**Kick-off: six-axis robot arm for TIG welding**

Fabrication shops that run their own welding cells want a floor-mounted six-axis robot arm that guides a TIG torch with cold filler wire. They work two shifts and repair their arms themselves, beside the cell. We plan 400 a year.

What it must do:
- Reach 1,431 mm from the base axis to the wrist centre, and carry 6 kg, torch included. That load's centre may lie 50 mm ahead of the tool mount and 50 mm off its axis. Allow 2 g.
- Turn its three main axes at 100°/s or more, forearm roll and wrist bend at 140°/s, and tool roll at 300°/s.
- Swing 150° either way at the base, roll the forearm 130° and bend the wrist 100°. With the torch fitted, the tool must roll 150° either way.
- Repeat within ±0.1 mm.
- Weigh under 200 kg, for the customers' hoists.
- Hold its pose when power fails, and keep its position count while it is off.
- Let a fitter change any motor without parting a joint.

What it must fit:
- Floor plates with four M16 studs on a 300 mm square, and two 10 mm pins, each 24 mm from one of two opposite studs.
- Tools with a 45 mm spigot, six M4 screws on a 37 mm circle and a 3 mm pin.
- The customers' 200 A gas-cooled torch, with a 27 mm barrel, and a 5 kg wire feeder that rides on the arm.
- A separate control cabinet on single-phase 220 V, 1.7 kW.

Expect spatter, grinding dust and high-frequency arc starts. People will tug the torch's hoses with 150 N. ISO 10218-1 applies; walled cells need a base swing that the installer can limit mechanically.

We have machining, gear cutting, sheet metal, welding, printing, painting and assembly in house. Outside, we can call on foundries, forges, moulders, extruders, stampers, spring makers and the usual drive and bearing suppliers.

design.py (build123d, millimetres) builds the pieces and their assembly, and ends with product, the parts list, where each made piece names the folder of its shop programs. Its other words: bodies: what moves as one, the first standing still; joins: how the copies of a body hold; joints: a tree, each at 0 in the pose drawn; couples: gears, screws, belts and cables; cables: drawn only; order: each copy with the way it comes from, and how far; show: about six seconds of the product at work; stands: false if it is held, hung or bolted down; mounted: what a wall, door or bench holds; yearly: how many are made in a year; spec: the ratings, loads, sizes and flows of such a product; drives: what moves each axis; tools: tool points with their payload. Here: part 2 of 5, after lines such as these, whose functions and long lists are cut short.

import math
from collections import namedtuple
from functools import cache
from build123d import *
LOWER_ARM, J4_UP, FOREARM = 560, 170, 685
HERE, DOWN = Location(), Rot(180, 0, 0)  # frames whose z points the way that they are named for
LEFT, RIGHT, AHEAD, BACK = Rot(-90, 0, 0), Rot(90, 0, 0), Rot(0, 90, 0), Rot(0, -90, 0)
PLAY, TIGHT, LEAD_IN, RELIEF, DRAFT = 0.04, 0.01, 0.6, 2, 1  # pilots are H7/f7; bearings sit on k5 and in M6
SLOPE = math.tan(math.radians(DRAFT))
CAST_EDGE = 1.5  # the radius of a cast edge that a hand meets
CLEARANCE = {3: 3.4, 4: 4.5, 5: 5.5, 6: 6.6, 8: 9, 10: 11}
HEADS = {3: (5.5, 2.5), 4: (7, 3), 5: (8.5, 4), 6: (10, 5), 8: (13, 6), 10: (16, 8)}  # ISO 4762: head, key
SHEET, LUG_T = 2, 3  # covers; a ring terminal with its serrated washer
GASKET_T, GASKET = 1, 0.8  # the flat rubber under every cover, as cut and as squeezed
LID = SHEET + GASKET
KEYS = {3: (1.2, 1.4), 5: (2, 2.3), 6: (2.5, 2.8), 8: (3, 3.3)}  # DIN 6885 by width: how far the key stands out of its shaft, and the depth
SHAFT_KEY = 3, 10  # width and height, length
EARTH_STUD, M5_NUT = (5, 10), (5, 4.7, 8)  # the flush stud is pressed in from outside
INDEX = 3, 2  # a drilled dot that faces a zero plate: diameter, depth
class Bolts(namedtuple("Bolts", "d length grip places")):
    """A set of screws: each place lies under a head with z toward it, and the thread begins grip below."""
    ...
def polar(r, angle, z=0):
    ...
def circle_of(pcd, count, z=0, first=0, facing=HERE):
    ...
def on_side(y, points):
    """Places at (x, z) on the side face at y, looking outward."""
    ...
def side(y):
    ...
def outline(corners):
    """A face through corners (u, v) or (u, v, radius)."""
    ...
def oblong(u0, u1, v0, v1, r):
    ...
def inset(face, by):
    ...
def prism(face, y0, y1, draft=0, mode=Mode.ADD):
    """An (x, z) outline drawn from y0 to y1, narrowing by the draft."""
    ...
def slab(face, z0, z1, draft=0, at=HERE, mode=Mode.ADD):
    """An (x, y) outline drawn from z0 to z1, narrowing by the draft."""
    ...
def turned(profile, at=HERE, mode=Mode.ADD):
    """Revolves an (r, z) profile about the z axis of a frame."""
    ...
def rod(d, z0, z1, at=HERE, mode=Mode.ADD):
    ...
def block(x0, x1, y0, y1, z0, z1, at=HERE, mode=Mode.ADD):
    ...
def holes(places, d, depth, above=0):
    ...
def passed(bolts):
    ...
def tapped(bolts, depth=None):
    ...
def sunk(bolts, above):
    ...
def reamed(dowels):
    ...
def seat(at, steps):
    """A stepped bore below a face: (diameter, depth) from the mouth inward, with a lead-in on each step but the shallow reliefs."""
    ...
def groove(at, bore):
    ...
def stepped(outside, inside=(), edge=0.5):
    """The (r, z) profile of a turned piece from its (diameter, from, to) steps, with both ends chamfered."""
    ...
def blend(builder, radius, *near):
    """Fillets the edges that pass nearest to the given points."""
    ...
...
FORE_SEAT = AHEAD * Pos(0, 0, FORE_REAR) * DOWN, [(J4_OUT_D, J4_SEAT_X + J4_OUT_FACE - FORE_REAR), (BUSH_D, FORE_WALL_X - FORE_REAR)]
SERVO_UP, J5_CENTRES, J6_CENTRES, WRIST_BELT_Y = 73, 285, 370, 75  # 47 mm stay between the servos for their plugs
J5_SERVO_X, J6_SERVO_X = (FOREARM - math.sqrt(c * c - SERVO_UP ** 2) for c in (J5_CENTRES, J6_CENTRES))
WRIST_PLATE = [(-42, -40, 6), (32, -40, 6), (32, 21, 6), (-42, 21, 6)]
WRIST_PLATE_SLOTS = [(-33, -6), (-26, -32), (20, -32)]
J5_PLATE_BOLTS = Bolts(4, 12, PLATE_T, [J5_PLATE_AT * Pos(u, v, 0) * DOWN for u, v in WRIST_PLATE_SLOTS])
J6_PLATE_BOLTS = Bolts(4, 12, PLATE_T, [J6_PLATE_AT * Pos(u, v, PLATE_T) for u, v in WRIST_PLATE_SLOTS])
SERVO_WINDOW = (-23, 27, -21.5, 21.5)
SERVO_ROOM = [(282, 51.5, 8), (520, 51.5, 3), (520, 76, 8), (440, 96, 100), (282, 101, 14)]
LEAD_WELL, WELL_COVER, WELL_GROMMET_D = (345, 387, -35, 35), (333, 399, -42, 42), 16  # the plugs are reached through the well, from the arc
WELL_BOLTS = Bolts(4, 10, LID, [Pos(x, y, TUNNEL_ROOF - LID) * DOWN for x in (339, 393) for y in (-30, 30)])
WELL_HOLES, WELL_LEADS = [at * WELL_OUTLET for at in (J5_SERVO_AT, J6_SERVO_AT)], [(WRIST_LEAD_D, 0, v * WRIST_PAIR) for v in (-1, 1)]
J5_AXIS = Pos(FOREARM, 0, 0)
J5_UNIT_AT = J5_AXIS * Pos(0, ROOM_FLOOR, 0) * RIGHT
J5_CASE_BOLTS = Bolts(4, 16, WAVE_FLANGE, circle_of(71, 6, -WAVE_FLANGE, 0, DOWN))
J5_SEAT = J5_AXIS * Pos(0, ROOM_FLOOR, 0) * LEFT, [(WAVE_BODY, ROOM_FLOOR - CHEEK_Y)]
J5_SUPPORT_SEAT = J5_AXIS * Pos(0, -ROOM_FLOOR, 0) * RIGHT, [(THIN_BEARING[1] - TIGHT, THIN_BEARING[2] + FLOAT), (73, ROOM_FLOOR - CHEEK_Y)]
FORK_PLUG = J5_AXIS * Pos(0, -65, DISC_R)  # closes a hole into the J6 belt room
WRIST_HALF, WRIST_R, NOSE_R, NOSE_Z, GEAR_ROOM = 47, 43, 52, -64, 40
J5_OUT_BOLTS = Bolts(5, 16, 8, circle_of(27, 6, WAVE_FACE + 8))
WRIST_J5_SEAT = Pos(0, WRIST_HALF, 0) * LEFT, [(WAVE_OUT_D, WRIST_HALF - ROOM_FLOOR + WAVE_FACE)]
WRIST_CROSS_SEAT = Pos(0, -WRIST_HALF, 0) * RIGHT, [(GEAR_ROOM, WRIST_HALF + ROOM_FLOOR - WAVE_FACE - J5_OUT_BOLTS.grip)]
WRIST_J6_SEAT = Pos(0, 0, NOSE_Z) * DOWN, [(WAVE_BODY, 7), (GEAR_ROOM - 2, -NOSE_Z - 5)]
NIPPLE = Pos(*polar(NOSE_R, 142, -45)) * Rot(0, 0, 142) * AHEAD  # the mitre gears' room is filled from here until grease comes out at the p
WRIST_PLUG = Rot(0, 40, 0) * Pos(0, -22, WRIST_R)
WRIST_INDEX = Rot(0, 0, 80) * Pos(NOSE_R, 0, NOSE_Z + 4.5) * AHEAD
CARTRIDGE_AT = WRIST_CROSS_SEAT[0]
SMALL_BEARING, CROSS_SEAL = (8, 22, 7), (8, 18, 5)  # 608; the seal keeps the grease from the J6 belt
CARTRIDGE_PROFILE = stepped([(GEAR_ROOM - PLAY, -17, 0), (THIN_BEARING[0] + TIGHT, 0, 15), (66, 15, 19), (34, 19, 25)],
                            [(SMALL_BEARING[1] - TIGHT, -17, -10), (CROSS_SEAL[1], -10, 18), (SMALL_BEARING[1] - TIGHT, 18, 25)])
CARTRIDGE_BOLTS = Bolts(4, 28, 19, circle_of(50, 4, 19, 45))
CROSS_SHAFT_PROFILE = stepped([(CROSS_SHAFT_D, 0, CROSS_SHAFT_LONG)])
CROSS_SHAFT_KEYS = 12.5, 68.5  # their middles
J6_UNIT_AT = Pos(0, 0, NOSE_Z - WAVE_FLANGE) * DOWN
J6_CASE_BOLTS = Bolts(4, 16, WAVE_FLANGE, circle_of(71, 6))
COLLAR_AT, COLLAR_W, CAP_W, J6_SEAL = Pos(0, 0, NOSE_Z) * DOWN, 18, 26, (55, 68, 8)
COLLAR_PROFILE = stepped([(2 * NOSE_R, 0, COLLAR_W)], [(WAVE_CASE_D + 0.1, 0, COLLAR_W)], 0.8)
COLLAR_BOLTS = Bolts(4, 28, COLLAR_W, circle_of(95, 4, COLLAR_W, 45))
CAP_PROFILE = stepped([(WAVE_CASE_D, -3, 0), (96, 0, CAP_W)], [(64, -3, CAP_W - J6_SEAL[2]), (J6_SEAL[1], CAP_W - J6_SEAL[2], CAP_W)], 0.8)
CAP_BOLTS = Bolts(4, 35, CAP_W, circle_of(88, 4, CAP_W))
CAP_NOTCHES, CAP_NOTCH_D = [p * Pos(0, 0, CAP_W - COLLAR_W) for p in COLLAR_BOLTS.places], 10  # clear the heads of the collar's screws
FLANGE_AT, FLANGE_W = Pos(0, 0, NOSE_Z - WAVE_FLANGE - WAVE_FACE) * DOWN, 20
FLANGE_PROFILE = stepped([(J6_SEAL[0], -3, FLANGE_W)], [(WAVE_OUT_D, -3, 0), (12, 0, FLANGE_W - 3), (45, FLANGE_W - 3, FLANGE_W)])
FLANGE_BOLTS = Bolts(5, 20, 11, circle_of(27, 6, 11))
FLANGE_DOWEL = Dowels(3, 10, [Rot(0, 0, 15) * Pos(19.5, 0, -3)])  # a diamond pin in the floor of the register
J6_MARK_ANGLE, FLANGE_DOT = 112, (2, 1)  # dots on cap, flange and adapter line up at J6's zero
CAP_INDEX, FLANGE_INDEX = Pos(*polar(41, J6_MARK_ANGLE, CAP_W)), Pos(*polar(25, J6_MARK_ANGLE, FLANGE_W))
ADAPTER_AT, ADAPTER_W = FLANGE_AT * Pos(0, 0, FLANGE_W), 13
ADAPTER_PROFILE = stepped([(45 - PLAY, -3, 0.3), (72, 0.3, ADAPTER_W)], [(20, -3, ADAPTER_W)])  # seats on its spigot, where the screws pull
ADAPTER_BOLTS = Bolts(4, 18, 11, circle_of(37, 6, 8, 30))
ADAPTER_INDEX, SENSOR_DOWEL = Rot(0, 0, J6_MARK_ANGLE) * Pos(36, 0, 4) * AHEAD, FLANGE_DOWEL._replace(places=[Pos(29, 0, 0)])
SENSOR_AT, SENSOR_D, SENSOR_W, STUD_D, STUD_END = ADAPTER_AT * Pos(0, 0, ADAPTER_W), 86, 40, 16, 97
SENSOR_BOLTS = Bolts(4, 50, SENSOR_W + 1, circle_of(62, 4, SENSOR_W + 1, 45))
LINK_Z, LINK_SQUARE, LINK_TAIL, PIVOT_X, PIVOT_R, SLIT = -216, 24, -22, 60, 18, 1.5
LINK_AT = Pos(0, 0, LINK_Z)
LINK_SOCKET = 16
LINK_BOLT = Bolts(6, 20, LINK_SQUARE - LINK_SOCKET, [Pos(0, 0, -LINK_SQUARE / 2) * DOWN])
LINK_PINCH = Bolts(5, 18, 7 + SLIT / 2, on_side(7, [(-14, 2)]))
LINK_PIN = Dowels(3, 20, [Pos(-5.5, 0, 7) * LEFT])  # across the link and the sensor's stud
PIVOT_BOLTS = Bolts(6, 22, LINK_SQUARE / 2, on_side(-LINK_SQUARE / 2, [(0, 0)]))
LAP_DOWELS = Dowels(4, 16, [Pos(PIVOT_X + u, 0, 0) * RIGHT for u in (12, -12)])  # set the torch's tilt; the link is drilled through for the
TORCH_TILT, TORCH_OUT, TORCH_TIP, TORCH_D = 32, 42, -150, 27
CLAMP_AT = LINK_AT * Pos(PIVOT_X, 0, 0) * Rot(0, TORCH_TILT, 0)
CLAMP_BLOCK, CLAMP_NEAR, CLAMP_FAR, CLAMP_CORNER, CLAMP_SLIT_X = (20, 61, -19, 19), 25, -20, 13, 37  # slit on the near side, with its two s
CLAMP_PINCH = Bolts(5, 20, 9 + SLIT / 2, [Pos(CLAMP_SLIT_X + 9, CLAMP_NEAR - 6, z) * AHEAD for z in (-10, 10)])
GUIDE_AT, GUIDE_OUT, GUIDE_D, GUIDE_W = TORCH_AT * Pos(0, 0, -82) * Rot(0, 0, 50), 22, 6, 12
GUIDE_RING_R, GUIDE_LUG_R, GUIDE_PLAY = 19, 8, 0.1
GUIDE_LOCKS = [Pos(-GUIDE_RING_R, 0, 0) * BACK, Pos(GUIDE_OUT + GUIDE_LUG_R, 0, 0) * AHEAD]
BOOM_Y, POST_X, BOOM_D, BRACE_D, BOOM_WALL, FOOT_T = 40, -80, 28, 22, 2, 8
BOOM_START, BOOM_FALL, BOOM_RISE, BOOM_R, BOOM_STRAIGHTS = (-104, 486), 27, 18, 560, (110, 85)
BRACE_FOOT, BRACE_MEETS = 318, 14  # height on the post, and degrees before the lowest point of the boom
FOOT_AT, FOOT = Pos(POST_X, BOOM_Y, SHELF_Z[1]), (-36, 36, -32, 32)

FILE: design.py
FOOT_BOLTS = Bolts(6, 20, FOOT_T, [Pos(u, v, FOOT_T) for u in (-27, 27) for v in (-23, 23)])
BOOM_0 = Vector(BOOM_START[0], BOOM_Y, BOOM_START[1])


def heading(angle):
    return Vector(math.cos(math.radians(angle)), 0, math.sin(math.radians(angle)))


BOOM_1 = BOOM_0 + heading(-BOOM_FALL) * BOOM_STRAIGHTS[0]
BOOM_CENTRE = BOOM_1 + heading(90 - BOOM_FALL) * BOOM_R


def on_boom(angle):
    return BOOM_CENTRE - heading(90 + angle) * BOOM_R


BOOM_END = on_boom(BOOM_RISE) + heading(BOOM_RISE) * BOOM_STRAIGHTS[1]
POST_LONG = BOOM_0.Z - (POST_X - BOOM_0.X) * math.tan(math.radians(BOOM_FALL)) - SHELF_Z[1] - FOOT_T
BRACE_RUN = on_boom(-BRACE_MEETS) - Vector(POST_X, BOOM_Y, BRACE_FOOT)
BRACE_RISE = math.degrees(math.atan2(BRACE_RUN.Z, BRACE_RUN.X))
POST_AT, BRACE_AT = FOOT_AT * Pos(0, 0, FOOT_T), Pos(POST_X, BOOM_Y, BRACE_FOOT) * Rot(0, 90 - BRACE_RISE, 0)
POST_COPES = [Pos(0, 0, POST_LONG) * Rot(0, 90 + BOOM_FALL, 0)]
BRACE_COPES = [Rot(0, BRACE_RISE - 90, 0), Pos(0, 0, BRACE_RUN.length) * Rot(0, BRACE_RISE + BRACE_MEETS, 0)]
COPE_D = BOOM_D + 0.3
TIED_LEAD = polar((BOOM_D + SENSOR_LEAD_D) / 2, 205)[:2]  # where the sensor's lead lies on the boom: behind it and above
# The torch and its conduit come off at a coupling on the boom's end. Its nut is ribbed
COUPLING_AT, COUPLING_THREAD, COUPLING_TAIL, COUPLING_FACE, CUFF = Pos(BOOM_END) * Rot(0, 90 - BOOM_RISE, 0), 36, -24, 8, (34, 46)
COUPLING_PINS, COUPLING_LOCK = [(9, 20, -3, 0), (5, 10, 3, 7)], Pos(0, -BOOM_D / 2 - 5, -10) * RIGHT  # current and argon: diameter, length, x, y
LINER_INLET, LINER_UNION_D = Rot(0, 0, -25) * Pos(0, -14, CUFF[0] + 2) * Rot(-35, 0, 0) * Pos(0, 0, -18) * DOWN, 10  # the filler wire joins them here, from the feeder's lugs

# ---------------------------------------------------------------- zero marks and their plates
Strip = namedtuple("Strip", "radius length width notch")
STRIP_T, TICK, TICKS = 1, 0.3, ((-10, 0.5), (0, 1), (10, 0.5))  # each tick: its place along the plate, and its share of the width
J1_SCALE, J2_SCALE, J5_SCALE = Strip(SKIRT_R, 60, 14, 0), Strip(RING_R, 52, 14, 0), Strip(DISC_R + 0.3, 38, 10, 0)
J2_MARK, J3_MARK = Strip(RING_R, 28, 8, 3), Strip(ELBOW_RING_R, 26, 6, 2.5)
J4_MARK, J4_POINTER = Strip(BARREL_R, 26, 10, 3), Strip(POINTER_R, 26, 30, 3)  # the pointer reaches back from the forearm over the ring


# ================================================================ castings
@cache
def base_skin():
    with BuildPart() as skin:
        turned([(0, 0), (BASE_R, 0), (BASE_R - BASE_H * SLOPE, BASE_H, 2), (0, BASE_H)])
        corner = FOOT_SQUARE / 2
        for k in range(4):
            with BuildPart() as foot:
                slab(outline([(corner, corner, 18), (112, corner, 14), (56, 112), (112, 56), (corner, 112, 14)]), 0, FOOT_H, 2, Rot(0, 0, 90 * k))
                fillet(foot.faces().sort_by(Axis.Z)[-1].edges(), CAST_EDGE)
            loft([Rot(0, 0, 45 + 90 * k) * Pos(0, 0, z) * oblong(140, x, -half, half, 3) for z, x, half in ((FOOT_H - 1, 188, 8), (75, 156, 5))], ruled=True)
        with BuildPart() as box:
            slab(oblong(PORT_X - 10, -90, -PORT_HALF, PORT_HALF, 6), 0, PORT_H, DRAFT)
            fillet(box.faces().sort_by(Axis.Z)[-1].edges(), CAST_EDGE)
        block(PORT_X - 20, PORT_X, -150, 150, -1, 200, mode=Mode.SUBTRACT)
    return skin.part


@cache
def base_well():
    """The room round the J1 reducer, with the bosses of the stop pins and the rib of the drain left standing in it."""
    with BuildPart() as room:
        turned([(0, COLLAR_TOP), (COLLAR_R, COLLAR_TOP), (COLLAR_R + 1, DECK_TOP + 2, 5), (BASE_BORE - 1, DECK_TOP + 2, 5), (BASE_BORE, BASE_H), (BASE_BORE - 2, BASE_H + 30), (0, BASE_H + 30)])
        for angle in STOP_ANGLES:
            slab(oblong(STOP_BOSS[0], BASE_R, -STOP_BOSS[1], STOP_BOSS[1], 6), DECK_TOP, BASE_H, at=Rot(0, 0, angle), mode=Mode.SUBTRACT)
        slab(oblong(-9, 9, -BASE_R, 4 - COLLAR_R, 2), DECK_TOP, DECK_TOP + 13, mode=Mode.SUBTRACT)
    return room.part


@cache
def base_cellar():
    """The cable room under the deck, open to the floor and to the connector plate."""
    with BuildPart() as room:
        turned([(0, -30), (BASE_BORE, -30), (BASE_BORE + 2, -2.5), (BASE_BORE, 120, 8), (80, 120, 5), (72, DECK_UNDER), (0, DECK_UNDER)])
        low, high = (PORT_H / 2 + k * PORT_MOUTH[1] for k in (-1, 1))
        with BuildPart():  # the lintel over the port follows the drum, so that its ends are no thicker than its middle
            block(PORT_X - 30, -110, -PORT_MOUTH[0], PORT_MOUTH[0], low, high)
            turned([(0, DECK_UNDER), (BASE_R, DECK_UNDER, 5), (BASE_R, high, 5), (BASE_R + 10, high), (BASE_R + 10, PORT_H), (0, PORT_H)], mode=Mode.SUBTRACT)
            prism(oblong(PORT_STEP, -110, DECK_UNDER, PORT_H, 5), EARTH_PAD_Y - EARTH_PAD_W / 2, EARTH_PAD_Y + EARTH_PAD_W / 2, mode=Mode.SUBTRACT)
    return room.part


def make_base():
    with BuildPart() as base:
        add(base_skin())
        add([base_well(), base_cellar()], mode=Mode.SUBTRACT)
        seat(*BASE_SEAT)
        seat(*J1_TUBE_RECESS)
        for ring in DECK_O_RINGS:
            groove(Pos(0, 0, DECK_TOP), ring)
        passed(J1_OUT_BOLTS)
        tapped(J1_TUBE_BOLTS.moved(J1_TUBE_AT))
        tapped(PORT_BOLTS.moved(PORT))
        holes(ANCHORS, ANCHOR_D, FOOT_H)
        holes(JACKS, 10, FOOT_H)
        holes(FOOT_DOWELS, FOOT_DOWEL_D, FOOT_H)
        holes([BASE_INDEX], *INDEX, 1)
        reamed(J1_DOWEL)
        tapped(BASE_EARTH_BOLT)
        for at in STOP_SEATS:
            turned([(0, -STOP_D / 2 * DRILL_POINT), (STOP_D / 2, 0), (STOP_D / 2, STOP_DEEP - STOP_LEAD_IN),
                    (STOP_D / 2 + 2 * STOP_LEAD_IN, STOP_DEEP + STOP_LEAD_IN), (0, STOP_DEEP + STOP_LEAD_IN)], at, Mode.SUBTRACT)
        holes(STOP_SEATS, STOP_VENT, STOP_FLOOR - STOP_BOSS[0])
        holes([J1_DRAIN], *PLUG_THREAD, 1)
        holes([J1_DRAIN], GREASE_WAY[0], J1_DRAIN_DEEP)
    return base.part


@cache
def box_notch():
    (x0, z0), (x1, z1), (x2, z2) = BOX_NOTCH
    return outline([(2 * x0 - x1, 2 * z0 - z1), (x1, z1, 3), (2 * x2 - x1, 2 * z2 - z1), (2 * x2 - x1, 2 * z0 - z1)])


@cache
def turret_skin():
    with BuildPart() as skin:
        turned([(0, SKIRT_UNDER), (SKIRT_R - 0.35, SKIRT_UNDER), (SKIRT_R, BOX_UNDER), (SKIRT_R - 2, SKIRT_TOP), (STEP_R + 1, SKIRT_TOP, 2), (STEP_R, STEP_TOP, 2),
                (DRUM_R, STEP_TOP, 3), (DRUM_R - 1, DRUM_TOP, 5), (0, DRUM_TOP)])
        slab(oblong(-54, 54, -54, 54, 14), BOX_UNDER, DRUM_TOP, 2, Pos(*polar(J1_CENTRES, J1_SERVO_ANGLE)))
        with BuildPart() as box:
            prism(outline(BOX_OUTLINE), 60, BOX_SIDE)
            prism(outline([(BOX_REAR, BOX_UNDER), (50, BOX_UNDER), (50, BOX_TOP, 4), (BOX_REAR, BOX_TOP, 4)]), BOX_FAR - 2, 60)
            slab(oblong(BOX_REAR - 0.1, 200, BOX_FAR - 1.6, 200, 6), BOX_UNDER, BOX_TOP + 1, DRAFT, mode=Mode.INTERSECT)
        loft([Pos(0, 0, z) * oblong(*sizes, 5) for z, *sizes in PEDESTAL], ruled=True)
        turned([(0, J2_SERVO_Y), (86, J2_SERVO_Y), (88, RING_FAR, 3), (RING_R, RING_FAR, 4), (RING_R, SEAM), (0, SEAM)], J2_AXIS)
        for rows in (PEDESTAL_POCKET, PEDESTAL_BACK):
            with BuildPart(mode=Mode.SUBTRACT) as pocket:
                loft([Pos(0, 0, z) * oblong(*sizes, 8) for z, *sizes in rows], ruled=True)
                fillet(pocket.faces().filter_by(Plane.XY).edges(), 4)
        blend(skin, 2, (132, 12, STEP_TOP))  # foot of the pedestal
        blend(skin, 2.5, (184, 1, 295))  # rim of its front pocket
        blend(skin, 3, (-43, BOX_FAR, BOX_TOP))
        blend(skin, 5, (57, 60, 291))  # box to pedestal
        blend(skin, 2, (74, -6, 310))  # rim of the side pocket
        with BuildPart() as root:
            prism(inset(outline(BOX_OUTLINE), -2 * BOX_BLEND), 60, PEDESTAL[1][4])
            prism(outline(BOX_OUTLINE), 60, BOX_SIDE)
            fillet(root.faces().filter_by(Plane.XZ).sort_by(Axis.Y)[1].inner_wires()[0].edges(), BOX_BLEND)
            block(*BOX_BLEND_SPAN, mode=Mode.INTERSECT)
        prism(box_notch(), NOTCH_Y, BOX_SIDE, mode=Mode.SUBTRACT)
        for z in (SKIRT_UNDER, DOG_EAR_TOP):
            slab(oblong(*DOG_EAR, 18), BOX_UNDER, z, DRAFT)
        rod(EYE_BOSS, -16, 0, EYE)
    return skin.part


@cache
def turret_room():
    """The cable room, open at the side cover and the top hatch."""
    with BuildPart() as room:
        prism(outline(BOX_MOUTH), 86, BOX_SIDE + 30)
        slab(oblong(BOX_REAR + BOX_WALL + 2, 42, BOX_FAR + BOX_WALL + 1, BOX_SIDE - 12, 10), SKIRT_TOP + BOX_WALL + 2, BOX_TOP - 10)
        slab(oblong(*HATCH, 10), BOX_TOP - 20, BOX_TOP + 25)
        turned([(0, SKIRT_UNDER), (DRUM_R - 6, SKIRT_UNDER), (DRUM_R - 8, DRUM_TOP, 20), (0, DRUM_TOP)], mode=Mode.SUBTRACT)
        prism(inset(box_notch(), -BOX_WALL), NOTCH_Y - BOX_WALL, BOX_SIDE, mode=Mode.SUBTRACT)
        holes(junction_bolts(TURRET_JUNCTION).moved(TURRET_JUNCTION.at).mouths, 16, 62)  # bosses
        holes(HARNESS_CLAMP_BOLT.mouths, 20, 14)
        slab(oblong(*TRUNK_LUG, 2), -20, 0, at=TRUNK_CLAMP, mode=Mode.SUBTRACT)
    return room.part


def make_turret():
    with BuildPart() as turret:
        add(turret_skin())
        add(turret_room(), mode=Mode.SUBTRACT)
        for bore in (TURRET_SEAT, J1_SERVO_SEAT, J2_SEAT):
            seat(*bore)
        turned([(0, 0), (J1_SERVO.pilot / 2 + J1_LEAD_IN[0], 0), (J1_SERVO.pilot / 2, -J1_LEAD_IN[1]), (0, -J1_LEAD_IN[1])], J1_SERVO_PAD, Mode.SUBTRACT)
        groove(J2_SERVO_AT * DOWN, J2_O_RING)
        for bolts in (J1_CASE_BOLTS, J1_SERVO_BOLTS.moved(J1_SERVO_AT), J2_CASE_BOLTS.moved(J2_UNIT_AT), J2_SERVO_BOLTS.moved(J2_SERVO_AT), SIDE_COVER_BOLTS):
            tapped(bolts)
        for bolts in (TOP_COVER_BOLTS, LEAD_PLATE_BOLTS):
            tapped(bolts, 12)
        for bolts in (FITTING_BOLTS.moved(FITTING_AT), HARNESS_CLAMP_BOLT, TRUNK_CLAMP_BOLT, junction_bolts(TURRET_JUNCTION).moved(TURRET_JUNCTION.at)):
            tapped(bolts)
        holes(SKIRT_HOLES, SKIRT_BOLTS.d, STEP_TOP - SKIRT_UNDER)
        holes([EYE], *EYE_THREAD)
        reamed(DOG._replace(d=DOG.d - DOG_TIGHT))
        holes([FITTING_AT * OUTLET], FITTING_BORE, FITTING_DEEP, 4)
        holes([HOSE_ENTRY], HOSE_HOLE, 12)
        holes(LEAD_HOLES, GROMMET_D, 10, 3)
        holes(TURRET_PLUGS, *PLUG_THREAD, 3)
        holes(TURRET_PLUGS, *GREASE_WAY)
    return turret.part


def arm_section(z, front, rear, crown_front, crown_rear, wall=0):
    lean, shoulder = (ARM_RIM - ARM_INNER) * 2 * SLOPE, ARM_RIM - wall / 3
    return Pos(0, 0, z) * outline([(rear + wall, ARM_INNER + wall), (front - wall, ARM_INNER + wall), (front - wall - lean, shoulder, 9 - wall / 2), (crown_front - wall * 0.7, ARM_CROWN - wall, 9 - wall / 2),
                                   (crown_rear + wall * 0.7, ARM_CROWN - wall, 9 - wall / 2), (rear + wall + lean, shoulder, 9 - wall / 2)])


def saddle(wall):
    r = SADDLE_R + wall
    turned([(0, ARM_INNER - 1), (r, ARM_INNER - 1), (r + 2 * SLOPE * (ARM_CROWN - ARM_INNER), ARM_CROWN), (0, ARM_CROWN)], SADDLE, Mode.SUBTRACT)


@cache
def lower_arm_skin():
    with BuildPart() as skin:
        loft([arm_section(*row) for row in ARM_ROWS])
        for hub, r in ((J2_HUB, RING_R), (J3_HUB, TOP_HUB_R)):
            turned([(0, HUB_FACE), (r - 0.3, HUB_FACE), (r, ARM_INNER), (r - 0.7, ARM_RIM + 4), (0, ARM_RIM + 4)], hub)
        for at, (leave, reach), way in ((HERE, LOW_MOUTH, -1), (Pos(0, 0, LOWER_ARM) * Rot(0, TOP_MOUTH_TILT, 0), TOP_MOUTH, 1)):
            over = reach + (reach - leave) / 5
            mouth = [(ARM_RIM, way * 130), (ARM_RIM, leave, 25), (ARM_CROWN + (ARM_CROWN - ARM_RIM) / 5, over), (ARM_CROWN + 30, over), (ARM_CROWN + 30, way * 130)]
            slab(outline(mouth), -150, 150, at=at * Plane.YZ.location, mode=Mode.SUBTRACT)
        blend(skin, 2, (0, ARM_RIM, -RING_R))
        blend(skin, 3, (25, ARM_RIM, LOWER_ARM + 70))
        saddle(0)
    return skin.part


@cache
def lower_arm_room():
    """The tunnel for the harness, open into the recesses of both hubs."""
    with BuildPart() as room:
        loft([arm_section(*row, ARM_WALL) for row in ARM_ROWS])
        saddle(ARM_WALL)
        block(-150, 150, 0, 200, 0, 40, mode=Mode.SUBTRACT)
        block(-150, 150, 0, 200, -8, 100, Pos(0, 0, LOWER_ARM) * Rot(0, TOP_MOUTH_TILT, 0), Mode.SUBTRACT)
        for hub, r, floor in ((J2_HUB, J2_RECESS_R, J2_FLOOR), (J3_HUB, J3_RECESS_R, J3_FLOOR)):
            turned([(0, HUB_FACE), (r + 20, HUB_FACE), (r + 14, ARM_INNER + ARM_WALL - 2), (r - 6, floor), (0, floor)], hub, Mode.SUBTRACT)
            turned([(0, floor), (r - 0.5, floor, 4), (r, ARM_RIM - 1), (r - 1, ARM_RIM + 6), (r - 24, ARM_RIM + 36), (0, ARM_RIM + 36)], hub)
        rod(J2_BOSS[0], J2_FLOOR - 1, J2_FLOOR + J2_BOSS[1], J2_HUB, Mode.SUBTRACT)
        turned([(J3_STEP[0] - 1, J3_FLOOR - 1), (J3_RECESS_R + 3, J3_FLOOR - 1), (J3_RECESS_R + 3, J3_FLOOR + J3_STEP[1]), (J3_STEP[0], J3_FLOOR + J3_STEP[1], 2)], J3_HUB, Mode.SUBTRACT)
    return room.part

def make_lower_arm():
    with BuildPart() as arm:
        add(lower_arm_skin())
        add(lower_arm_room(), mode=Mode.SUBTRACT)
        for bore, at, ring in zip(HUB_SEATS, HUB_GROOVES, HUB_O_RINGS):
            seat(*bore)
            groove(at, ring)
        passed(J2_OUT_BOLTS.moved(J2_HUB))
        passed(J3_OUT_BOLTS.moved(J3_HUB))
        for mouth in HOLD_DOWNS[0].mouths + HOLD_DOWNS[1].mouths:
            turned([(0, 0), (HOLD_DOWN_D / 2, 0), (HOLD_DOWN_D / 2, HOLD_DOWN_DEEP), (0, HOLD_DOWN_DEEP + HOLD_DOWN_D / 2 * DRILL_POINT)], mouth, Mode.SUBTRACT)
        reamed(J2_DOWEL.moved(J2_HUB).opposite)
        reamed(J3_DOWEL.moved(J3_HUB).opposite)
        passed(TUNNEL_CLAMP_BOLT)
        holes(HUB_PLUGS, PLUG_THREAD[0], HUB_PLUG_DEEP)
        tapped(ARM_EARTH_BOLT)
        tapped(CLAMP_BOLTS, ARM_WALL + 1)
    return arm.part


@cache
def elbow_skin():
    with BuildPart() as skin:
        with BuildPart():
            prism(outline(ELBOW_BOX), 0, ELBOW_SIDE, DRAFT)
            prism(outline(ELBOW_NOTCH), SEAM - 2, ELBOW_SIDE + 5, -DRAFT, Mode.SUBTRACT)
            prism(outline(ELBOW_BOX), 0, ELBOW_FAR, DRAFT)
        turned([(0, 30), (BELT_BOX_R - 2, 30), (BARREL_R, 50, 8), (BARREL_R, BARREL_FRONT), (0, BARREL_FRONT)], J4_AXIS)
        with BuildPart() as case:
            slab(outline(BELT_BOX), -BELT_WALL, -BELT_REAR, at=REAR)
            fillet(case.faces().sort_by(Axis.X)[-1].edges(), CAST_EDGE)
        for x in LUGS_X:
            loft([Pos(x, 0, z) * outline([(half + 1, 0), (half, wide, 10), (-half, wide, 10), (-half - 1, 0), (-half, -wide, 10), (half, -wide, 10)])
                  for z, half, wide in ((J4_UP + 30, 15, 52), (LUG_TOP, 11, 48))], ruled=True)
        with BuildPart():
            prism(outline(NECK), 4, NECK_SIDE)
            slab(outline([(-80, -1), (150, -1), (70, RING_FAR + 2), (-80, RING_FAR + 2)]), -80, 23, mode=Mode.SUBTRACT)
            block(-80, 64, 0, RING_FAR + 2, 0, 58, mode=Mode.SUBTRACT)
            prism(outline(NECK_POCKET), RING_FAR + 10, NECK_SIDE - 8, mode=Mode.SUBTRACT)
        turned([(0, J3_SERVO_Y), (56, J3_SERVO_Y), (57, RING_FAR), (ELBOW_RING_R, RING_FAR, 4), (ELBOW_RING_R, SEAM), (0, SEAM)], LEFT)
        with BuildPart() as shelf:
            slab(oblong(*SHELF, 8), *SHELF_Z)
            fillet(shelf.faces().filter_by(Plane.XY).edges(), CAST_EDGE)
        prism(outline([(SHELF[0] + 14, SHELF_Z[0] + 2), (-66, 5), (-40, SHELF_Z[0] + 2)]), BOOM_Y - 5, BOOM_Y + 5)
        blend(skin, 5, (189, 74, 146))  # barrel to box
        blend(skin, 5, (151, 39, 237), (151, -39, 237))
        blend(skin, 3, (118, 20, 245), (118, -20, 245))  # foot of the front lug
        blend(skin, 3, (97, SEAM - 2, 108))  # step of the box
        blend(skin, 3, (53, NECK_SIDE, 53))  # neck to ring
        blend(skin, 4, (BELT_WALL, -BARREL_R, J4_UP))
        blend(skin, 2, (79, SEAM - 2, 63))
        blend(skin, CAST_EDGE, (123, ELBOW_FAR, 237))  # far top edge of the box
    return skin.part


@cache
def elbow_room():
    """The cable room and the inside of the J4 barrel, open at the side plate."""
    with BuildPart() as room:
        prism(ELBOW_MOUTH, 30, ELBOW_SIDE + 25)
        prism(outline([(181, 200, 8), (66, 200, 8), (66, 104, 8), (106, 33, 8), (130, 33, 8), (181, 84, 8)]), ELBOW_FAR + 8, SEAM - 11)
        turned([(0, BELT_WALL), (BARREL_R - 9, BELT_WALL, 8), (BARREL_R - 9, 183, 8), (0, 183)], J4_AXIS)
        holes(junction_bolts(ELBOW_JUNCTION).moved(ELBOW_JUNCTION.at).mouths, 16, 30)  # bosses
    return room.part


@cache
def belt_room():
    return inset(outline(BELT_BOX), 11)


def make_elbow():
    with BuildPart() as elbow:
        add(elbow_skin())
        add(elbow_room(), mode=Mode.SUBTRACT)
        slab(belt_room(), -BELT_FLOOR, -BELT_REAR, at=REAR, mode=Mode.SUBTRACT)
        slab(outline(J4_WINDOW), -BELT_WALL - 1, -BELT_FLOOR, at=REAR, mode=Mode.SUBTRACT)
        for bore in (J3_SEAT, J4_SEAT, J4_REAR_SEAT):
            seat(*bore)
        groove(J3_SERVO_AT * DOWN, J3_O_RING)
        for bolts in (J3_CASE_BOLTS.moved(J3_UNIT_AT), J3_SERVO_BOLTS.moved(J3_SERVO_AT), J4_CASE_BOLTS.moved(J4_UNIT_AT), J4_RING_BOLTS.moved(J4_RING_AT),
                      REAR_COVER_BOLTS.moved(REAR), ELBOW_PLATE_BOLTS, FOOT_BOLTS.moved(FOOT_AT), junction_bolts(ELBOW_JUNCTION).moved(ELBOW_JUNCTION.at)):
            tapped(bolts)
        tapped(J4_PLATE_BOLTS.moved(J4_SERVO_AT), 12)
        holes(LUG_HOLES, 6, 12)
        holes([J4_LEAD_HOLE], WRIST_GROMMET_D, 12)
        holes([ELBOW_PLUG], *PLUG_THREAD, 3)
        holes([ELBOW_PLUG], *GREASE_WAY)
        holes(ELBOW_LEAD_HOLES, GROMMET_D, 12, 3)
        holes([LEAD_SOCKET], *LEAD_SOCKET_THREAD[::2], 1)
    return elbow.part


@cache
def hump(rear=0):
    """The side of the forearm, which its cover follows: over the two servos and down to the J5 disc."""
    with BuildSketch() as face:
        add(outline([(x + rear * (x < 300), *rest) for x, *rest in HUMP]))
        with Locations((FOREARM, 0)):
            Circle(DISC_R)
        fillet([v for v in face.vertices() if abs((Vector(v) - Vector(FOREARM, 0)).length - DISC_R) < 0.01 and v.X < FOREARM], 14)
    return face.face()


@cache
def forearm_skin():
    with BuildPart() as skin:
        for way in (1, -1):
            loft([side(0) * inset(hump(), -FORE_SIDE * SLOPE), side(way * FORE_SIDE) * hump()], ruled=True)
        turned([(0, FORE_REAR), (FORE_R + 1, FORE_REAR), (FORE_R + 1, 288, 3), (FORE_R - 1, 294, 3), (FORE_R - 6, 632), (0, 632)], AHEAD)
        blend(skin, 4, (534, 67, -11), (534, -67, -11))  # hump to tube
        with BuildPart():
            prism(oblong(*POINTER_PAD, 2), FORE_R - 8, POINTER_R + 1, 2 * DRAFT)
            rod(2 * POINTER_R, FORE_REAR, FORE_WALL_X, AHEAD, Mode.INTERSECT)
    return skin.part


@cache
def forearm_arch():
    """The arch and tunnel under the hump, and the gap of the fork."""
    with BuildPart() as room:
        rod(2 * TUNNEL_R, FORE_WALL_X, FORK_X + 20, AHEAD)
        block(FORE_WALL_X, FORK_X + 20, -60, 60, TUNNEL_ROOF, 60, mode=Mode.SUBTRACT)
        slab(inset(oblong(*WELL_COVER, 5), -2), 0, TUNNEL_ROOF)
        with BuildPart():
            prism(outline(ARCH), -100, 100)
            prism(inset(hump(), -2), -FORE_SIDE - 30, FORE_SIDE + 30, mode=Mode.SUBTRACT)
        slab(oblong(FORK_X, FOREARM + 90, -FORK_HALF, FORK_HALF, 24), -109, 110)
        for way in (LEFT, RIGHT):
            turned([(0, CHEEK_Y), (DISC_R - 6, CHEEK_Y), (DISC_R - 2, FORK_HALF + 1), (0, FORK_HALF + 1)], J5_AXIS * way, Mode.SUBTRACT)
    return room.part


@cache
def forearm_room():
    """The room of the two wrist servos, with a window to each side."""
    with BuildPart() as room:
        prism(outline(SERVO_ROOM), -ROOM_FLOOR + 9, ROOM_FLOOR - 9)
        for x, way in ((J5_SERVO_X, 1), (J6_SERVO_X, -1)):
            prism(Pos(x, SERVO_UP + 0.3) * Rot(0, 0, 90 + 90 * way) * oblong(*SERVO_WINDOW, 2), way * 40, way * (FORE_SIDE + 25))
        slab(oblong(*LEAD_WELL, 8), 30, TUNNEL_ROOF + 10)
    return room.part


@cache
def belt_pocket():
    return inset(hump(), RIM_W)


def make_forearm():
    with BuildPart() as arm:
        add(forearm_skin())
        add(forearm_arch(), mode=Mode.SUBTRACT)
        add(forearm_room(), mode=Mode.SUBTRACT)
        for way in (1, -1):
            prism(belt_pocket(), way * ROOM_FLOOR, way * FORE_SIDE, mode=Mode.SUBTRACT)
            tapped(cover_bolts(way))
        for bore in (FORE_SEAT, J5_SEAT, J5_SUPPORT_SEAT):
            seat(*bore)
        passed(J4_OUT_BOLTS.moved(AHEAD))
        tapped(J5_CASE_BOLTS.moved(J5_UNIT_AT))
        for bolts in (J5_PLATE_BOLTS, J6_PLATE_BOLTS):
            tapped(bolts, 12)
        holes([FORK_PLUG], 6, 12, 2)
        reamed(J4_DOWEL.moved(AHEAD).opposite)
        tapped(WELL_BOLTS)
    return arm.part


def cover_bolts(way):
    return COVER_BOLTS._replace(places=on_side(way * COVER_FLANGE, [(p.position.X, p.position.Z) for p in COVER_BOLTS.places]))


@cache
def cover_hollow(way):
    return loft([side(way * y) * inset(hump(rear), by) for y, rear, by in ((FORE_SIDE, 0, RIM_W), (COVER_CROWN - COVER_WALL, 11, 15))], ruled=True, mode=Mode.PRIVATE)


@cache
def cover_shell(way):
    with BuildPart() as cover:
        loft([side(way * y) * inset(hump(rear), by) for y, rear, by in ((COVER_FLANGE - 0.5, 0, 2), (COVER_CROWN, 12, 12))], ruled=True)
        fillet(cover.faces().sort_by(Axis.Y)[-1 if way > 0 else 0].edges(), 3)
        prism(hump(), way * FORE_SIDE, way * COVER_FLANGE, 3)
        add(cover_hollow(way), mode=Mode.SUBTRACT)
    return cover.part


def forearm_cover(way):
    with BuildPart() as cover:
        add(cover_shell(way))
        passed(cover_bolts(way))
        sunk(cover_bolts(way), COVER_CROWN - COVER_FLANGE)
    return cover.part


def make_j5_belt_cover():
    return forearm_cover(1)


def make_j6_belt_cover():
    return forearm_cover(-1)


@cache
def wrist_skin():
    with BuildPart() as skin:
        turned([(0, NOSE_Z), (NOSE_R, NOSE_Z), (NOSE_R, -42, 12), (WRIST_R - 6, -14), (0, -14)])
        for way in (1, -1):  # flats that pass the cheeks of the fork
            rod(2 * DISC_R + 3, WRIST_HALF, NOSE_R + 1, LEFT if way > 0 else RIGHT, Mode.SUBTRACT)
        rod(2 * WRIST_R, -WRIST_HALF, WRIST_HALF, LEFT)
        blend(skin, 8, (39, 0, -18), (-39, 0, -18))
    return skin.part


def make_wrist():
    with BuildPart() as wrist:
        add(wrist_skin())
        for bore in (WRIST_J5_SEAT, WRIST_CROSS_SEAT, WRIST_J6_SEAT):
            seat(*bore)
        passed(J5_OUT_BOLTS.moved(J5_AXIS.inverse() * J5_UNIT_AT))
        for bolts in (CARTRIDGE_BOLTS.moved(CARTRIDGE_AT), J6_CASE_BOLTS.moved(J6_UNIT_AT), COLLAR_BOLTS.moved(COLLAR_AT)):
            tapped(bolts)
        holes([NIPPLE], 6, 8, 1)
        holes([NIPPLE], 5, 36)
        holes([WRIST_PLUG], *PLUG_THREAD, 1)
        holes([WRIST_PLUG], GREASE_WAY[0], WRIST_R - 10)
        holes([WRIST_INDEX], *INDEX, 1)
    return wrist.part


# ================================================================ sheet and plate
def plate(face, thickness, *sets, openings=(), at=HERE):
    """A flat piece from z = 0 up, with clearance holes for the sets of screws that hold it."""
    with BuildPart() as flat:
        slab(face, 0, thickness)
        for bolts in sets:
            holes([Pos(*tuple((at.inverse() * p).position)[:2], thickness) for p in bolts.places], CLEARANCE[bolts.d], thickness)
        for opening in openings:
            slab(opening, 0, thickness, mode=Mode.SUBTRACT)
    return flat.part


def disc(d, at=HERE):
    return Pos(at.position.X, at.position.Y) * Face(Wire.make_circle(d / 2))


SIDE_COVER_AT, ELBOW_PLATE_AT = side(BOX_SIDE + LID).location, side(ELBOW_SIDE + LID).location
SIDE_STUD_HOLE, ELBOW_STUD_HOLE = SIDE_COVER_AT.inverse() * SIDE_STUD * DOWN, ELBOW_PLATE_AT.inverse() * ELBOW_STUD * DOWN
TOP_FACE, REAR_FACE, WELL_FACE = Pos(0, 0, BOX_TOP), REAR * Pos(0, 0, -BELT_REAR), Pos(0, 0, TUNNEL_ROOF) * DOWN
ON_GASKET = Pos(0, 0, GASKET)
PORT_OUTLINE = oblong(-PORT_HALF + 2, PORT_HALF - 2, -PORT_H / 2 + 1, PORT_H / 2 - 1, 5)


def make_turret_side_cover():
    return plate(outline(SIDE_COVER), SHEET, SIDE_COVER_BOLTS, openings=[disc(EARTH_STUD[0], SIDE_STUD_HOLE)], at=SIDE_COVER_AT)


def make_turret_top_cover():
    return plate(oblong(*TOP_COVER, 5), SHEET, TOP_COVER_BOLTS, LEAD_PLATE_BOLTS, openings=[disc(GROMMET_D, J2_LEAD_EXIT)])


def make_lead_plate():  # doubles the top cover round the grommet of J2's leads
    return plate(oblong(*LEAD_PLATE, 3), SHEET, LEAD_PLATE_BOLTS, openings=[disc(GROMMET_D, J2_LEAD_EXIT)])


def make_elbow_side_plate():
    openings = [disc(GLAND_HOLE + 0.5, ELBOW_PLATE_AT.inverse() * GLAND_AT), disc(EARTH_STUD[0], ELBOW_STUD_HOLE)]
    return plate(outline(ELBOW_PLATE), SHEET, ELBOW_PLATE_BOLTS, openings=openings, at=ELBOW_PLATE_AT)


def hood(wall):
    """The room over the loop of the wrist leads, or with a wall its outside."""
    r, half = WRIST_LOOP_R + HOOD_ROOM[0] + wall, HOOD_ROOM[1] + wall
    top, lean = WRIST_LOOP_BACK + BELT_REAR - GASKET + r, math.tan(math.radians(HOOD_DRAFT))
    with BuildPart(mode=Mode.PRIVATE) as room:
        prism(Pos(WRIST_LOOP_R, 0) * outline([(-r - top * lean, 0), (r + top * lean, 0), (r, top, r - 5), (-r, top, r - 5)]), -half, half)
        slab(oblong(-3 * r, 3 * r, -half, half, 10), 0, top, HOOD_DRAFT, mode=Mode.INTERSECT)
        fillet([e for face in room.faces() if abs(face.normal_at().Y) > 0.9 for e in face.edges() if e.center().Z > 1], 8 + wall)
    return room.part


def make_j4_belt_cover():
    with BuildPart() as cover:
        add(plate(inset(outline(BELT_BOX), 1), REAR_COVER_T, REAR_COVER_BOLTS))
        add(hood(REAR_COVER_T))
        blend(cover, REAR_COVER_T / 2, (WRIST_LOOP_R, HOOD_ROOM[1] + REAR_COVER_T, REAR_COVER_T))
        add(hood(0), mode=Mode.SUBTRACT)
    return cover.part


def make_well_cover():
    return plate(oblong(*WELL_COVER, 5), SHEET, WELL_BOLTS, openings=[disc(WELL_GROMMET_D, WELL_FACE.inverse() * p) for p in WELL_HOLES], at=WELL_FACE)


def make_connector_plate():
    cuts = [Pos(s.at.position.X, s.at.position.Y) * oblong(-s.cut / 2, s.cut / 2, -SOCKET_CUT_W / 2, SOCKET_CUT_W / 2, 2) for s in (POWER_SOCKET, SIGNAL_SOCKET)]
    with BuildPart() as panel:
        add(plate(PORT_OUTLINE, PORT_PLATE, PORT_BOLTS, openings=[*cuts, disc(WELD_SOCKET_D + 0.5, WELD_SOCKET), disc(UNION_D + 0.5, GAS_UNION)]))
        tapped(SOCKET_BOLTS)
        tapped(EARTH_BOLT)
        tapped(BRACKET_BOLTS.moved(BRACKET_AT))
        holes([p * DOWN for p in POSTS], POST_D, PORT_PLATE)
    return panel.part


def make_trunk_bracket():  # carries the lower clip of the J1 bundle, and comes out with the connector plate
    with BuildPart() as bracket:
        prism(outline([(0, 0, BRACKET_R + BRACKET_T), (BRACKET_FOOT, 0), (BRACKET_FOOT, BRACKET_T), (BRACKET_T, BRACKET_T, BRACKET_R), (BRACKET_T, BRACKET_LEG), (0, BRACKET_LEG)]), -BRACKET_W / 2, BRACKET_W / 2)
        passed(BRACKET_BOLTS)
        tapped(BRACKET_CLAMP_BOLT)
    return bracket.part


def make_connector_gasket():
    return plate(PORT_OUTLINE, GASKET_T, PORT_BOLTS, openings=[oblong(-PORT_MOUTH[0], PORT_MOUTH[0], -PORT_MOUTH[1], PORT_MOUTH[1], 3)])


def make_side_cover_gasket():
    return plate(outline(SIDE_COVER), GASKET_T, SIDE_COVER_BOLTS, openings=[outline(BOX_MOUTH)], at=SIDE_COVER_AT)


def make_top_cover_gasket():
    return plate(oblong(*TOP_COVER, 5), GASKET_T, TOP_COVER_BOLTS, LEAD_PLATE_BOLTS, openings=[oblong(*HATCH, 10)])


def make_elbow_plate_gasket():
    return plate(outline(ELBOW_PLATE), GASKET_T, ELBOW_PLATE_BOLTS, openings=[ELBOW_MOUTH], at=ELBOW_PLATE_AT)


def make_j4_cover_gasket():
    return plate(inset(outline(BELT_BOX), 1), GASKET_T, REAR_COVER_BOLTS, openings=[belt_room()])


def make_belt_cover_gasket():
    return plate(hump(), GASKET_T, COVER_BOLTS, openings=[belt_pocket()], at=side(0).location)


def make_well_gasket():
    return plate(oblong(*WELL_COVER, 5), GASKET_T, WELL_BOLTS, openings=[oblong(*LEAD_WELL, 8)], at=WELL_FACE)


FITTING_OUTLINE = oblong(-FITTING[0] / 2, FITTING[0] / 2, -FITTING[1] / 2, FITTING[1] / 2, 8)


def make_fitting_gasket():  # its opening is a lip that hugs the slanting sleeve
    axis, r = Plane(OUTLET).z_dir, HARNESS_D / 2 - 1
    centre = OUTLET.position - axis * (OUTLET.position.Z / axis.Z)
    lip = Pos(centre) * Rot(0, 0, math.degrees(math.atan2(axis.Y, axis.X))) * Face(Wire([Edge.make_ellipse(r / axis.Z, r)]))
    return plate(FITTING_OUTLINE, GASKET_T, FITTING_BOLTS, openings=[lip])


def servo_plate(corners, servo, slots, d, way):
    """Carries a servo, and slides on its screws to tension the belt."""
    with BuildPart() as carrier:
        slab(outline(corners), 0, PLATE_T)
        rod(servo.pilot + 0.3, 0, PLATE_T, mode=Mode.SUBTRACT)
        holes(circle_of(servo.pcd, 4, PLATE_T, 45), servo.screw, PLATE_T)
        with BuildSketch():
            with Locations(*slots):
                SlotCenterToCenter(SLIDE, CLEARANCE[d], way)
        extrude(amount=PLATE_T, mode=Mode.SUBTRACT)
    return carrier.part


def make_j4_servo_plate():
    return servo_plate(J4_PLATE, J4_SERVO, [tuple(p.position)[:2] for p in J4_PLATE_BOLTS.places], J4_PLATE_BOLTS.d, 90)


def make_wrist_servo_plate():
    return servo_plate(WRIST_PLATE, WRIST_SERVO, WRIST_PLATE_SLOTS, J5_PLATE_BOLTS.d, 0)


def make_pinion_washer():
    return plate(disc(J1_WASHER[0]), J1_WASHER[1], J1_PINION_BOLT)


def make_boom_foot():
    return plate(oblong(*FOOT, 6), FOOT_T, FOOT_BOLTS, openings=[disc(10)])


def strip(size):
    """A plate rolled to the radius of its hub; the notch of a zero mark opens toward its partner."""
    half = math.degrees(size.length / 2 / (size.radius + STRIP_T / 2))
    with BuildPart() as mark:
        revolve(Rot(0, 0, -half) * (Plane.XZ * outline([(size.radius, 0), (size.radius + STRIP_T, 0), (size.radius + STRIP_T, size.width), (size.radius, size.width)])), Axis.Z, 2 * half)
        if size.notch:
            slab(outline([(-size.notch, size.width), (0, size.width - size.notch), (size.notch, size.width)]), 0, size.radius + 5, at=Plane.YZ.location, mode=Mode.SUBTRACT)
        else:
            for place, share in TICKS:
                block(size.radius + STRIP_T - TICK, size.radius + 2, -TICK / 2, TICK / 2, size.width * (1 - share), size.width, Rot(0, 0, 2 * half * place / size.length), Mode.SUBTRACT)
    return mark.part


def make_j1_zero_plate():
    return strip(J1_SCALE)


def make_j2_zero_plate():
    return strip(J2_SCALE)


def make_j5_zero_plate():
    return strip(J5_SCALE)


def make_j2_zero_mark():
    return strip(J2_MARK)


def make_j3_zero_mark():
    return strip(J3_MARK)


def make_j4_zero_mark():
    return strip(J4_MARK)


def make_j4_zero_pointer():
    return strip(J4_POINTER)


def make_harness_fitting():
    high, r = FITTING[2], HARNESS_D / 2
    with BuildPart() as fitting:
        slab(FITTING_OUTLINE, 0, high)
        chamfer(fitting.faces().sort_by(Axis.Z)[-1].edges(), 1.2)
        turned([(0, -30), (r + 0.2, -30), (r + 0.2, 0), (r + 2, 18), (0, 18)], ON_GASKET.inverse() * OUTLET, Mode.SUBTRACT)
        passed(FITTING_BOLTS.moved(ON_GASKET.inverse()))
        sunk(FITTING_BOLTS.moved(ON_GASKET.inverse()), high)
    return fitting.part


def make_battery_board():  # backs up the six multi-turn encoders
    openings = [disc(3.2, p) for p in BOARD_HOLES] + [disc(2.6, Pos(x + u, y + v)) for x, y in CELLS for u, v in CELL_PEGS]
    return plate(oblong(-BOARD_SIZE[0] / 2, BOARD_SIZE[0] / 2, -BOARD_SIZE[1] / 2, BOARD_SIZE[1] / 2, 3), BOARD_T, openings=openings)

# ================================================================ gears, pulleys and turned pieces
def involute_tooth(module, teeth, backlash):
    """One flank as (radius, angle from the middle of the tooth), from root to tip."""
    pitch, pressure = module * teeth / 2, math.radians(20)
    base, root, tip = pitch * math.cos(pressure), pitch - 1.25 * module, pitch + module
    half = (math.pi * module / 2 - backlash) / (2 * pitch) + math.tan(pressure) - pressure
    start = max(base, root)
    flank = [(r, half - math.tan(a := math.acos(min(base / r, 1))) + a) for r in (start + (tip - start) * k / 5 for k in range(6))]
    return [(root, flank[0][1])] * (root < base) + flank


def cut_teeth(module, teeth, z0, z1):
    """Hobs the gaps into a blank; a tooth stands on +x."""
    flank, step = involute_tooth(module, teeth, BACKLASH), math.pi / teeth
    left, right = ([(r * math.cos(step - a), way * r * math.sin(step - a)) for r, a in flank] for way in (1, -1))
    outside = [(left[-1][0] + 1, left[-1][1]), (right[-1][0] + 1, right[-1][1])]
    gap = Face(Wire([Edge.make_spline([Vector(p) for p in left]), *Wire.make_polygon([left[-1], *outside, right[-1]], False).edges(),
                     Edge.make_spline([Vector(p) for p in right[::-1]]), Edge.make_line(right[0], left[0])]))
    add([Solid.extrude(Pos(0, 0, z0) * Rot(0, 0, (k + 0.5) * 360 / teeth) * gap, (0, 0, z1 - z0)) for k in range(teeth)], mode=Mode.SUBTRACT)


def keyway(bore, key, z0, z1):
    block(0, bore / 2 + KEYS[key][1], -key / 2, key / 2, z0, z1, mode=Mode.SUBTRACT)


def shaft_key(d, key, z0, z1):
    """The key that a bought shaft comes with, on its +x side."""
    slab(oblong((TIGHT - key) / 2, (key - TIGHT) / 2, z0, z1, key / 2 - 0.1), 0, d / 2 + KEYS[key][0], at=Plane.YZ.location)


def key_floor(d, z):
    """Where a loose key lies on the +x side of a shaft."""
    return Pos(d / 2 + KEYS[SHAFT_KEY[0]][0] - SHAFT_KEY[0], 0, z) * AHEAD


KEY_OUTLINE = SlotOverall(SHAFT_KEY[1], SHAFT_KEY[0]).face()


def make_j1_wheel():
    with BuildPart() as wheel:
        turned(J1_WHEEL_PROFILE)
        cut_teeth(J1_MODULE, J1_WHEEL_Z, 0, J1_WHEEL_W)
        passed(J1_WHEEL_BOLTS)
    return wheel.part


def make_j1_pinion():
    with BuildPart() as pinion:
        turned(J1_PINION_PROFILE)
        cut_teeth(J1_MODULE, J1_PINION_Z, 0, J1_PINION_W)
        keyway(J1_SERVO.shaft, J1_SERVO.key, 0, J1_PINION_LONG)
    return pinion.part


def make_j1_cable_tube():
    with BuildPart() as tube:
        turned(J1_TUBE_PROFILE)
        passed(J1_TUBE_BOLTS)
    return tube.part


def make_j4_drive_tube():
    with BuildPart() as tube:
        turned(J4_TUBE_PROFILE)
        for z in J4_TUBE_KEYS:
            slab(KEY_OUTLINE, 0, SHAFT_KEY[0], at=key_floor(J4_BEARING[0], z), mode=Mode.SUBTRACT)
    return tube.part


def sawn_tube(d, wall, ends):
    with BuildPart() as tube:
        rod(d, 0, ends[1] - ends[0])
        rod(d - 2 * wall, 0, ends[1] - ends[0], mode=Mode.SUBTRACT)
    return tube.part


def make_j4_cable_tube():
    return sawn_tube(FORE_TUBE_D, FORE_TUBE_WALL, FORE_TUBE_X)


def make_j4_guard_tube():
    return sawn_tube(J4_GUARD_D, J4_GUARD_WALL, J4_GUARD_X)


def make_j4_tube_bush():
    with BuildPart() as bush:
        turned(BUSH_PROFILE)
    return bush.part


def make_j1_stop_pin():
    with BuildPart() as pin:
        turned(STOP_PROFILE)
        tapped(STOP_BOLT)
    return pin.part


def make_j4_ring():
    with BuildPart() as ring:
        turned(J4_RING_PROFILE)
        passed(J4_RING_BOLTS)
        sunk(J4_RING_BOLTS, J4_RING_W)
    return ring.part


def pulley_d(size):
    return size.teeth * BELT_PITCH / math.pi - 1.14


def pulley_profile(size):
    back = -PULLEY_FLANGE - size.boss_long
    return stepped([(size.boss, back, -PULLEY_FLANGE), (round(pulley_d(size) + 4), -PULLEY_FLANGE, 0), (pulley_d(size), 0, TEETH_W)], [(size.bore, back, TEETH_W)], 0.3)


def pulley_lock(size):
    """Where the top of the set screw lies when its tip bears on the key; it only keeps the pulley from sliding."""
    return Pos(size.bore / 2 + KEYS[size.key][0] + size.screw, 0, TEETH_W / 2) * AHEAD


def pulley(size):
    r = pulley_d(size) / 2
    with BuildPart() as wheel:
        turned(pulley_profile(size))
        with BuildSketch():
            with PolarLocations(r - TOOTH_DEEP + TOOTH_D, size.teeth):
                SlotCenterToCenter(TOOTH_D, TOOTH_D)
        extrude(amount=TEETH_W, mode=Mode.SUBTRACT)
        keyway(size.bore, size.key, -PULLEY_FLANGE - size.boss_long, TEETH_W)
        holes([Pos(r, 0, TEETH_W / 2) * AHEAD], 4, r - size.bore / 2 + 1)
    return wheel.part


def make_j4_servo_pulley():
    return pulley(J4_DRIVER)


def make_j4_tube_pulley():
    return pulley(J4_DRIVEN)


def make_wrist_pulley():
    return pulley(WRIST_PULLEY)


def make_bearing_seat():  # the far trunnion of J5, with the J6 cross shaft inside
    with BuildPart() as cartridge:
        turned(CARTRIDGE_PROFILE)
        passed(CARTRIDGE_BOLTS)
    return cartridge.part


def make_cross_shaft():
    with BuildPart() as shaft:
        turned(CROSS_SHAFT_PROFILE)
        for z in CROSS_SHAFT_KEYS:
            slab(KEY_OUTLINE, 0, SHAFT_KEY[0], at=key_floor(SMALL_BEARING[0], z), mode=Mode.SUBTRACT)
    return shaft.part


def make_j6_collar():
    with BuildPart() as collar:
        turned(COLLAR_PROFILE)
        passed(COLLAR_BOLTS)
        tapped(CAP_BOLTS.moved(Pos(0, 0, COLLAR_W)))
    return collar.part


def make_j6_seal_cap():
    with BuildPart() as cap:
        turned(CAP_PROFILE)
        passed(CAP_BOLTS)
        holes(CAP_NOTCHES, CAP_NOTCH_D, CAP_W)
        holes([CAP_INDEX], *INDEX)
    return cap.part


def make_tool_flange():
    with BuildPart() as flange:
        turned(FLANGE_PROFILE)
        passed(FLANGE_BOLTS)
        sunk(FLANGE_BOLTS, FLANGE_W)
        tapped(ADAPTER_BOLTS.moved(Pos(0, 0, FLANGE_W)))
        reamed(FLANGE_DOWEL.moved(Pos(0, 0, FLANGE_W)))
        holes([FLANGE_INDEX], *FLANGE_DOT)
    return flange.part


def make_sensor_adapter():
    with BuildPart() as adapter:
        turned(ADAPTER_PROFILE)
        passed(ADAPTER_BOLTS)
        sunk(ADAPTER_BOLTS, ADAPTER_W)
        tapped(SENSOR_BOLTS.moved(Pos(0, 0, ADAPTER_W)), ADAPTER_W)
        reamed(FLANGE_DOWEL.opposite)
        reamed(SENSOR_DOWEL.moved(Pos(0, 0, ADAPTER_W)))
        holes([ADAPTER_INDEX], *INDEX, 1)
    return adapter.part


# ================================================================ torch holder and boom
@cache
def link_outline():
    half = LINK_SQUARE / 2
    with BuildSketch() as face:
        add(oblong(LINK_TAIL, PIVOT_X, -half, half, 4))
        with Locations((PIVOT_X, 0)):
            Circle(PIVOT_R)
        fillet([v for v in face.vertices() if PIVOT_X - PIVOT_R < v.X < PIVOT_X], 8)
    return face.face()


LINK_LAP = PIVOT_X - PIVOT_R - 3
LAP_BOLTS = PIVOT_BOLTS.moved(LINK_AT.inverse() * CLAMP_AT)
CLAMP_DOWELS = LAP_DOWELS.moved(CLAMP_AT.inverse() * LINK_AT).opposite


def make_torch_link():
    half = LINK_SQUARE / 2
    with BuildPart() as link:
        prism(link_outline(), -half, half)
        block(LINK_LAP, 100, -half, 0, -30, 30, mode=Mode.SUBTRACT)
        holes([Pos(0, 0, half)], STUD_D, LINK_SOCKET)
        passed(LINK_BOLT)
        passed(LINK_PINCH)
        sunk(LINK_PINCH, half)
        tapped(LINK_PINCH, half)
        tapped(LAP_BOLTS, half)
        reamed(LAP_DOWELS)
        holes(LAP_DOWELS.places[:1], LAP_DOWELS.d, half)
        holes(LINK_PIN.places, LINK_PIN.d, half, half)
        block(LINK_TAIL, -2, -SLIT / 2, SLIT / 2, -half, half, mode=Mode.SUBTRACT)
    return link.part


@cache
def clamp_outline():
    u0, u1, w0, w1 = CLAMP_BLOCK
    return outline([(-PIVOT_R - 1, w0, PIVOT_R + 0.9), (u1, w0, 2), (u1, w1, 2), (-PIVOT_R - 1, w1, PIVOT_R + 0.9)])


def make_torch_clamp():
    u0, u1, w0, w1 = CLAMP_BLOCK
    with BuildPart() as clamp:
        prism(clamp_outline(), CLAMP_FAR, CLAMP_NEAR)
        block(-30, u0, 0, CLAMP_NEAR, w0, w1, mode=Mode.SUBTRACT)
        block(-30, u0, CLAMP_FAR, -LINK_SQUARE / 2, w0, w1, mode=Mode.SUBTRACT)
        slab(outline([(u1, CLAMP_NEAR), (u1 - CLAMP_CORNER, CLAMP_NEAR), (u1, CLAMP_NEAR - CLAMP_CORNER)]), w0, w1, mode=Mode.SUBTRACT)
        rod(TORCH_D, w0, w1, Pos(TORCH_OUT, 0, 0), Mode.SUBTRACT)
        passed(PIVOT_BOLTS)
        reamed(CLAMP_DOWELS)
        passed(CLAMP_PINCH)
        sunk(CLAMP_PINCH, CLAMP_CORNER)
        tapped(CLAMP_PINCH)
        block(CLAMP_SLIT_X - SLIT / 2, CLAMP_SLIT_X + SLIT / 2, 0, CLAMP_NEAR, w0, w1, mode=Mode.SUBTRACT)
    return clamp.part


@cache
def guide_outline():
    with BuildSketch() as face:
        Circle(GUIDE_RING_R)
        with Locations((GUIDE_OUT / 2, 0)):
            SlotCenterToCenter(GUIDE_OUT, 2 * GUIDE_LUG_R)
        fillet([v for v in face.vertices() if abs(Vector(v).length - GUIDE_RING_R) < 0.01 and abs(v.Y) > 1], 4.5)
    return face.face()


def make_wire_guide_holder():
    with BuildPart() as holder:
        slab(guide_outline(), -GUIDE_W / 2, GUIDE_W / 2)
        rod(TORCH_D + GUIDE_PLAY, -GUIDE_W, GUIDE_W, mode=Mode.SUBTRACT)
        rod(GUIDE_D + GUIDE_PLAY, -GUIDE_W, GUIDE_W, Pos(GUIDE_OUT, 0, 0), Mode.SUBTRACT)
        holes(GUIDE_LOCKS, 4, 7.5)
    return holder.part


def make_boom():
    with BuildPart() as boom:
        with BuildLine() as path:
            Line(BOOM_0, BOOM_1)
            ThreePointArc(BOOM_1, on_boom(0), on_boom(BOOM_RISE))
            Line(on_boom(BOOM_RISE), BOOM_END)
        with BuildSketch(Plane(BOOM_0, z_dir=heading(-BOOM_FALL))):
            Circle(BOOM_D / 2)
            Circle(BOOM_D / 2 - BOOM_WALL, mode=Mode.SUBTRACT)
        sweep(path=path.line)
    return boom.part


def coped_tube(d, z0, z1, copes):
    with BuildPart() as tube:
        rod(d, z0, z1)
        rod(d - 2 * BOOM_WALL, z0, z1, mode=Mode.SUBTRACT)
        for at in copes:
            rod(COPE_D, -80, 80, at, Mode.SUBTRACT)
    return tube.part


POST_SPAN, BRACE_SPAN = (0, round(POST_LONG) - 2), (8, round(BRACE_RUN.length) - 10)


def make_boom_post():
    return coped_tube(BOOM_D, *POST_SPAN, POST_COPES)


def make_boom_brace():
    return coped_tube(BRACE_D, *BRACE_SPAN, BRACE_COPES)


# ================================================================ bought: servos, each with its brake and encoder
def servo_section(servo):
    """The square of the frame, fluted at the corners for the screws."""
    half, nook = servo.frame / 2, servo.pcd / 2 / math.sqrt(2) - HEADS[servo.screw][0] / 2 - 1
    quarter = [(half, nook, servo.frame / 50), (nook, nook, servo.screw / 2), (nook, half, servo.frame / 50)]
    return outline([(u * c - v * s, u * s + v * c, r) for c, s in ((1, 0), (0, 1), (-1, 0), (0, -1)) for u, v, r in quarter])
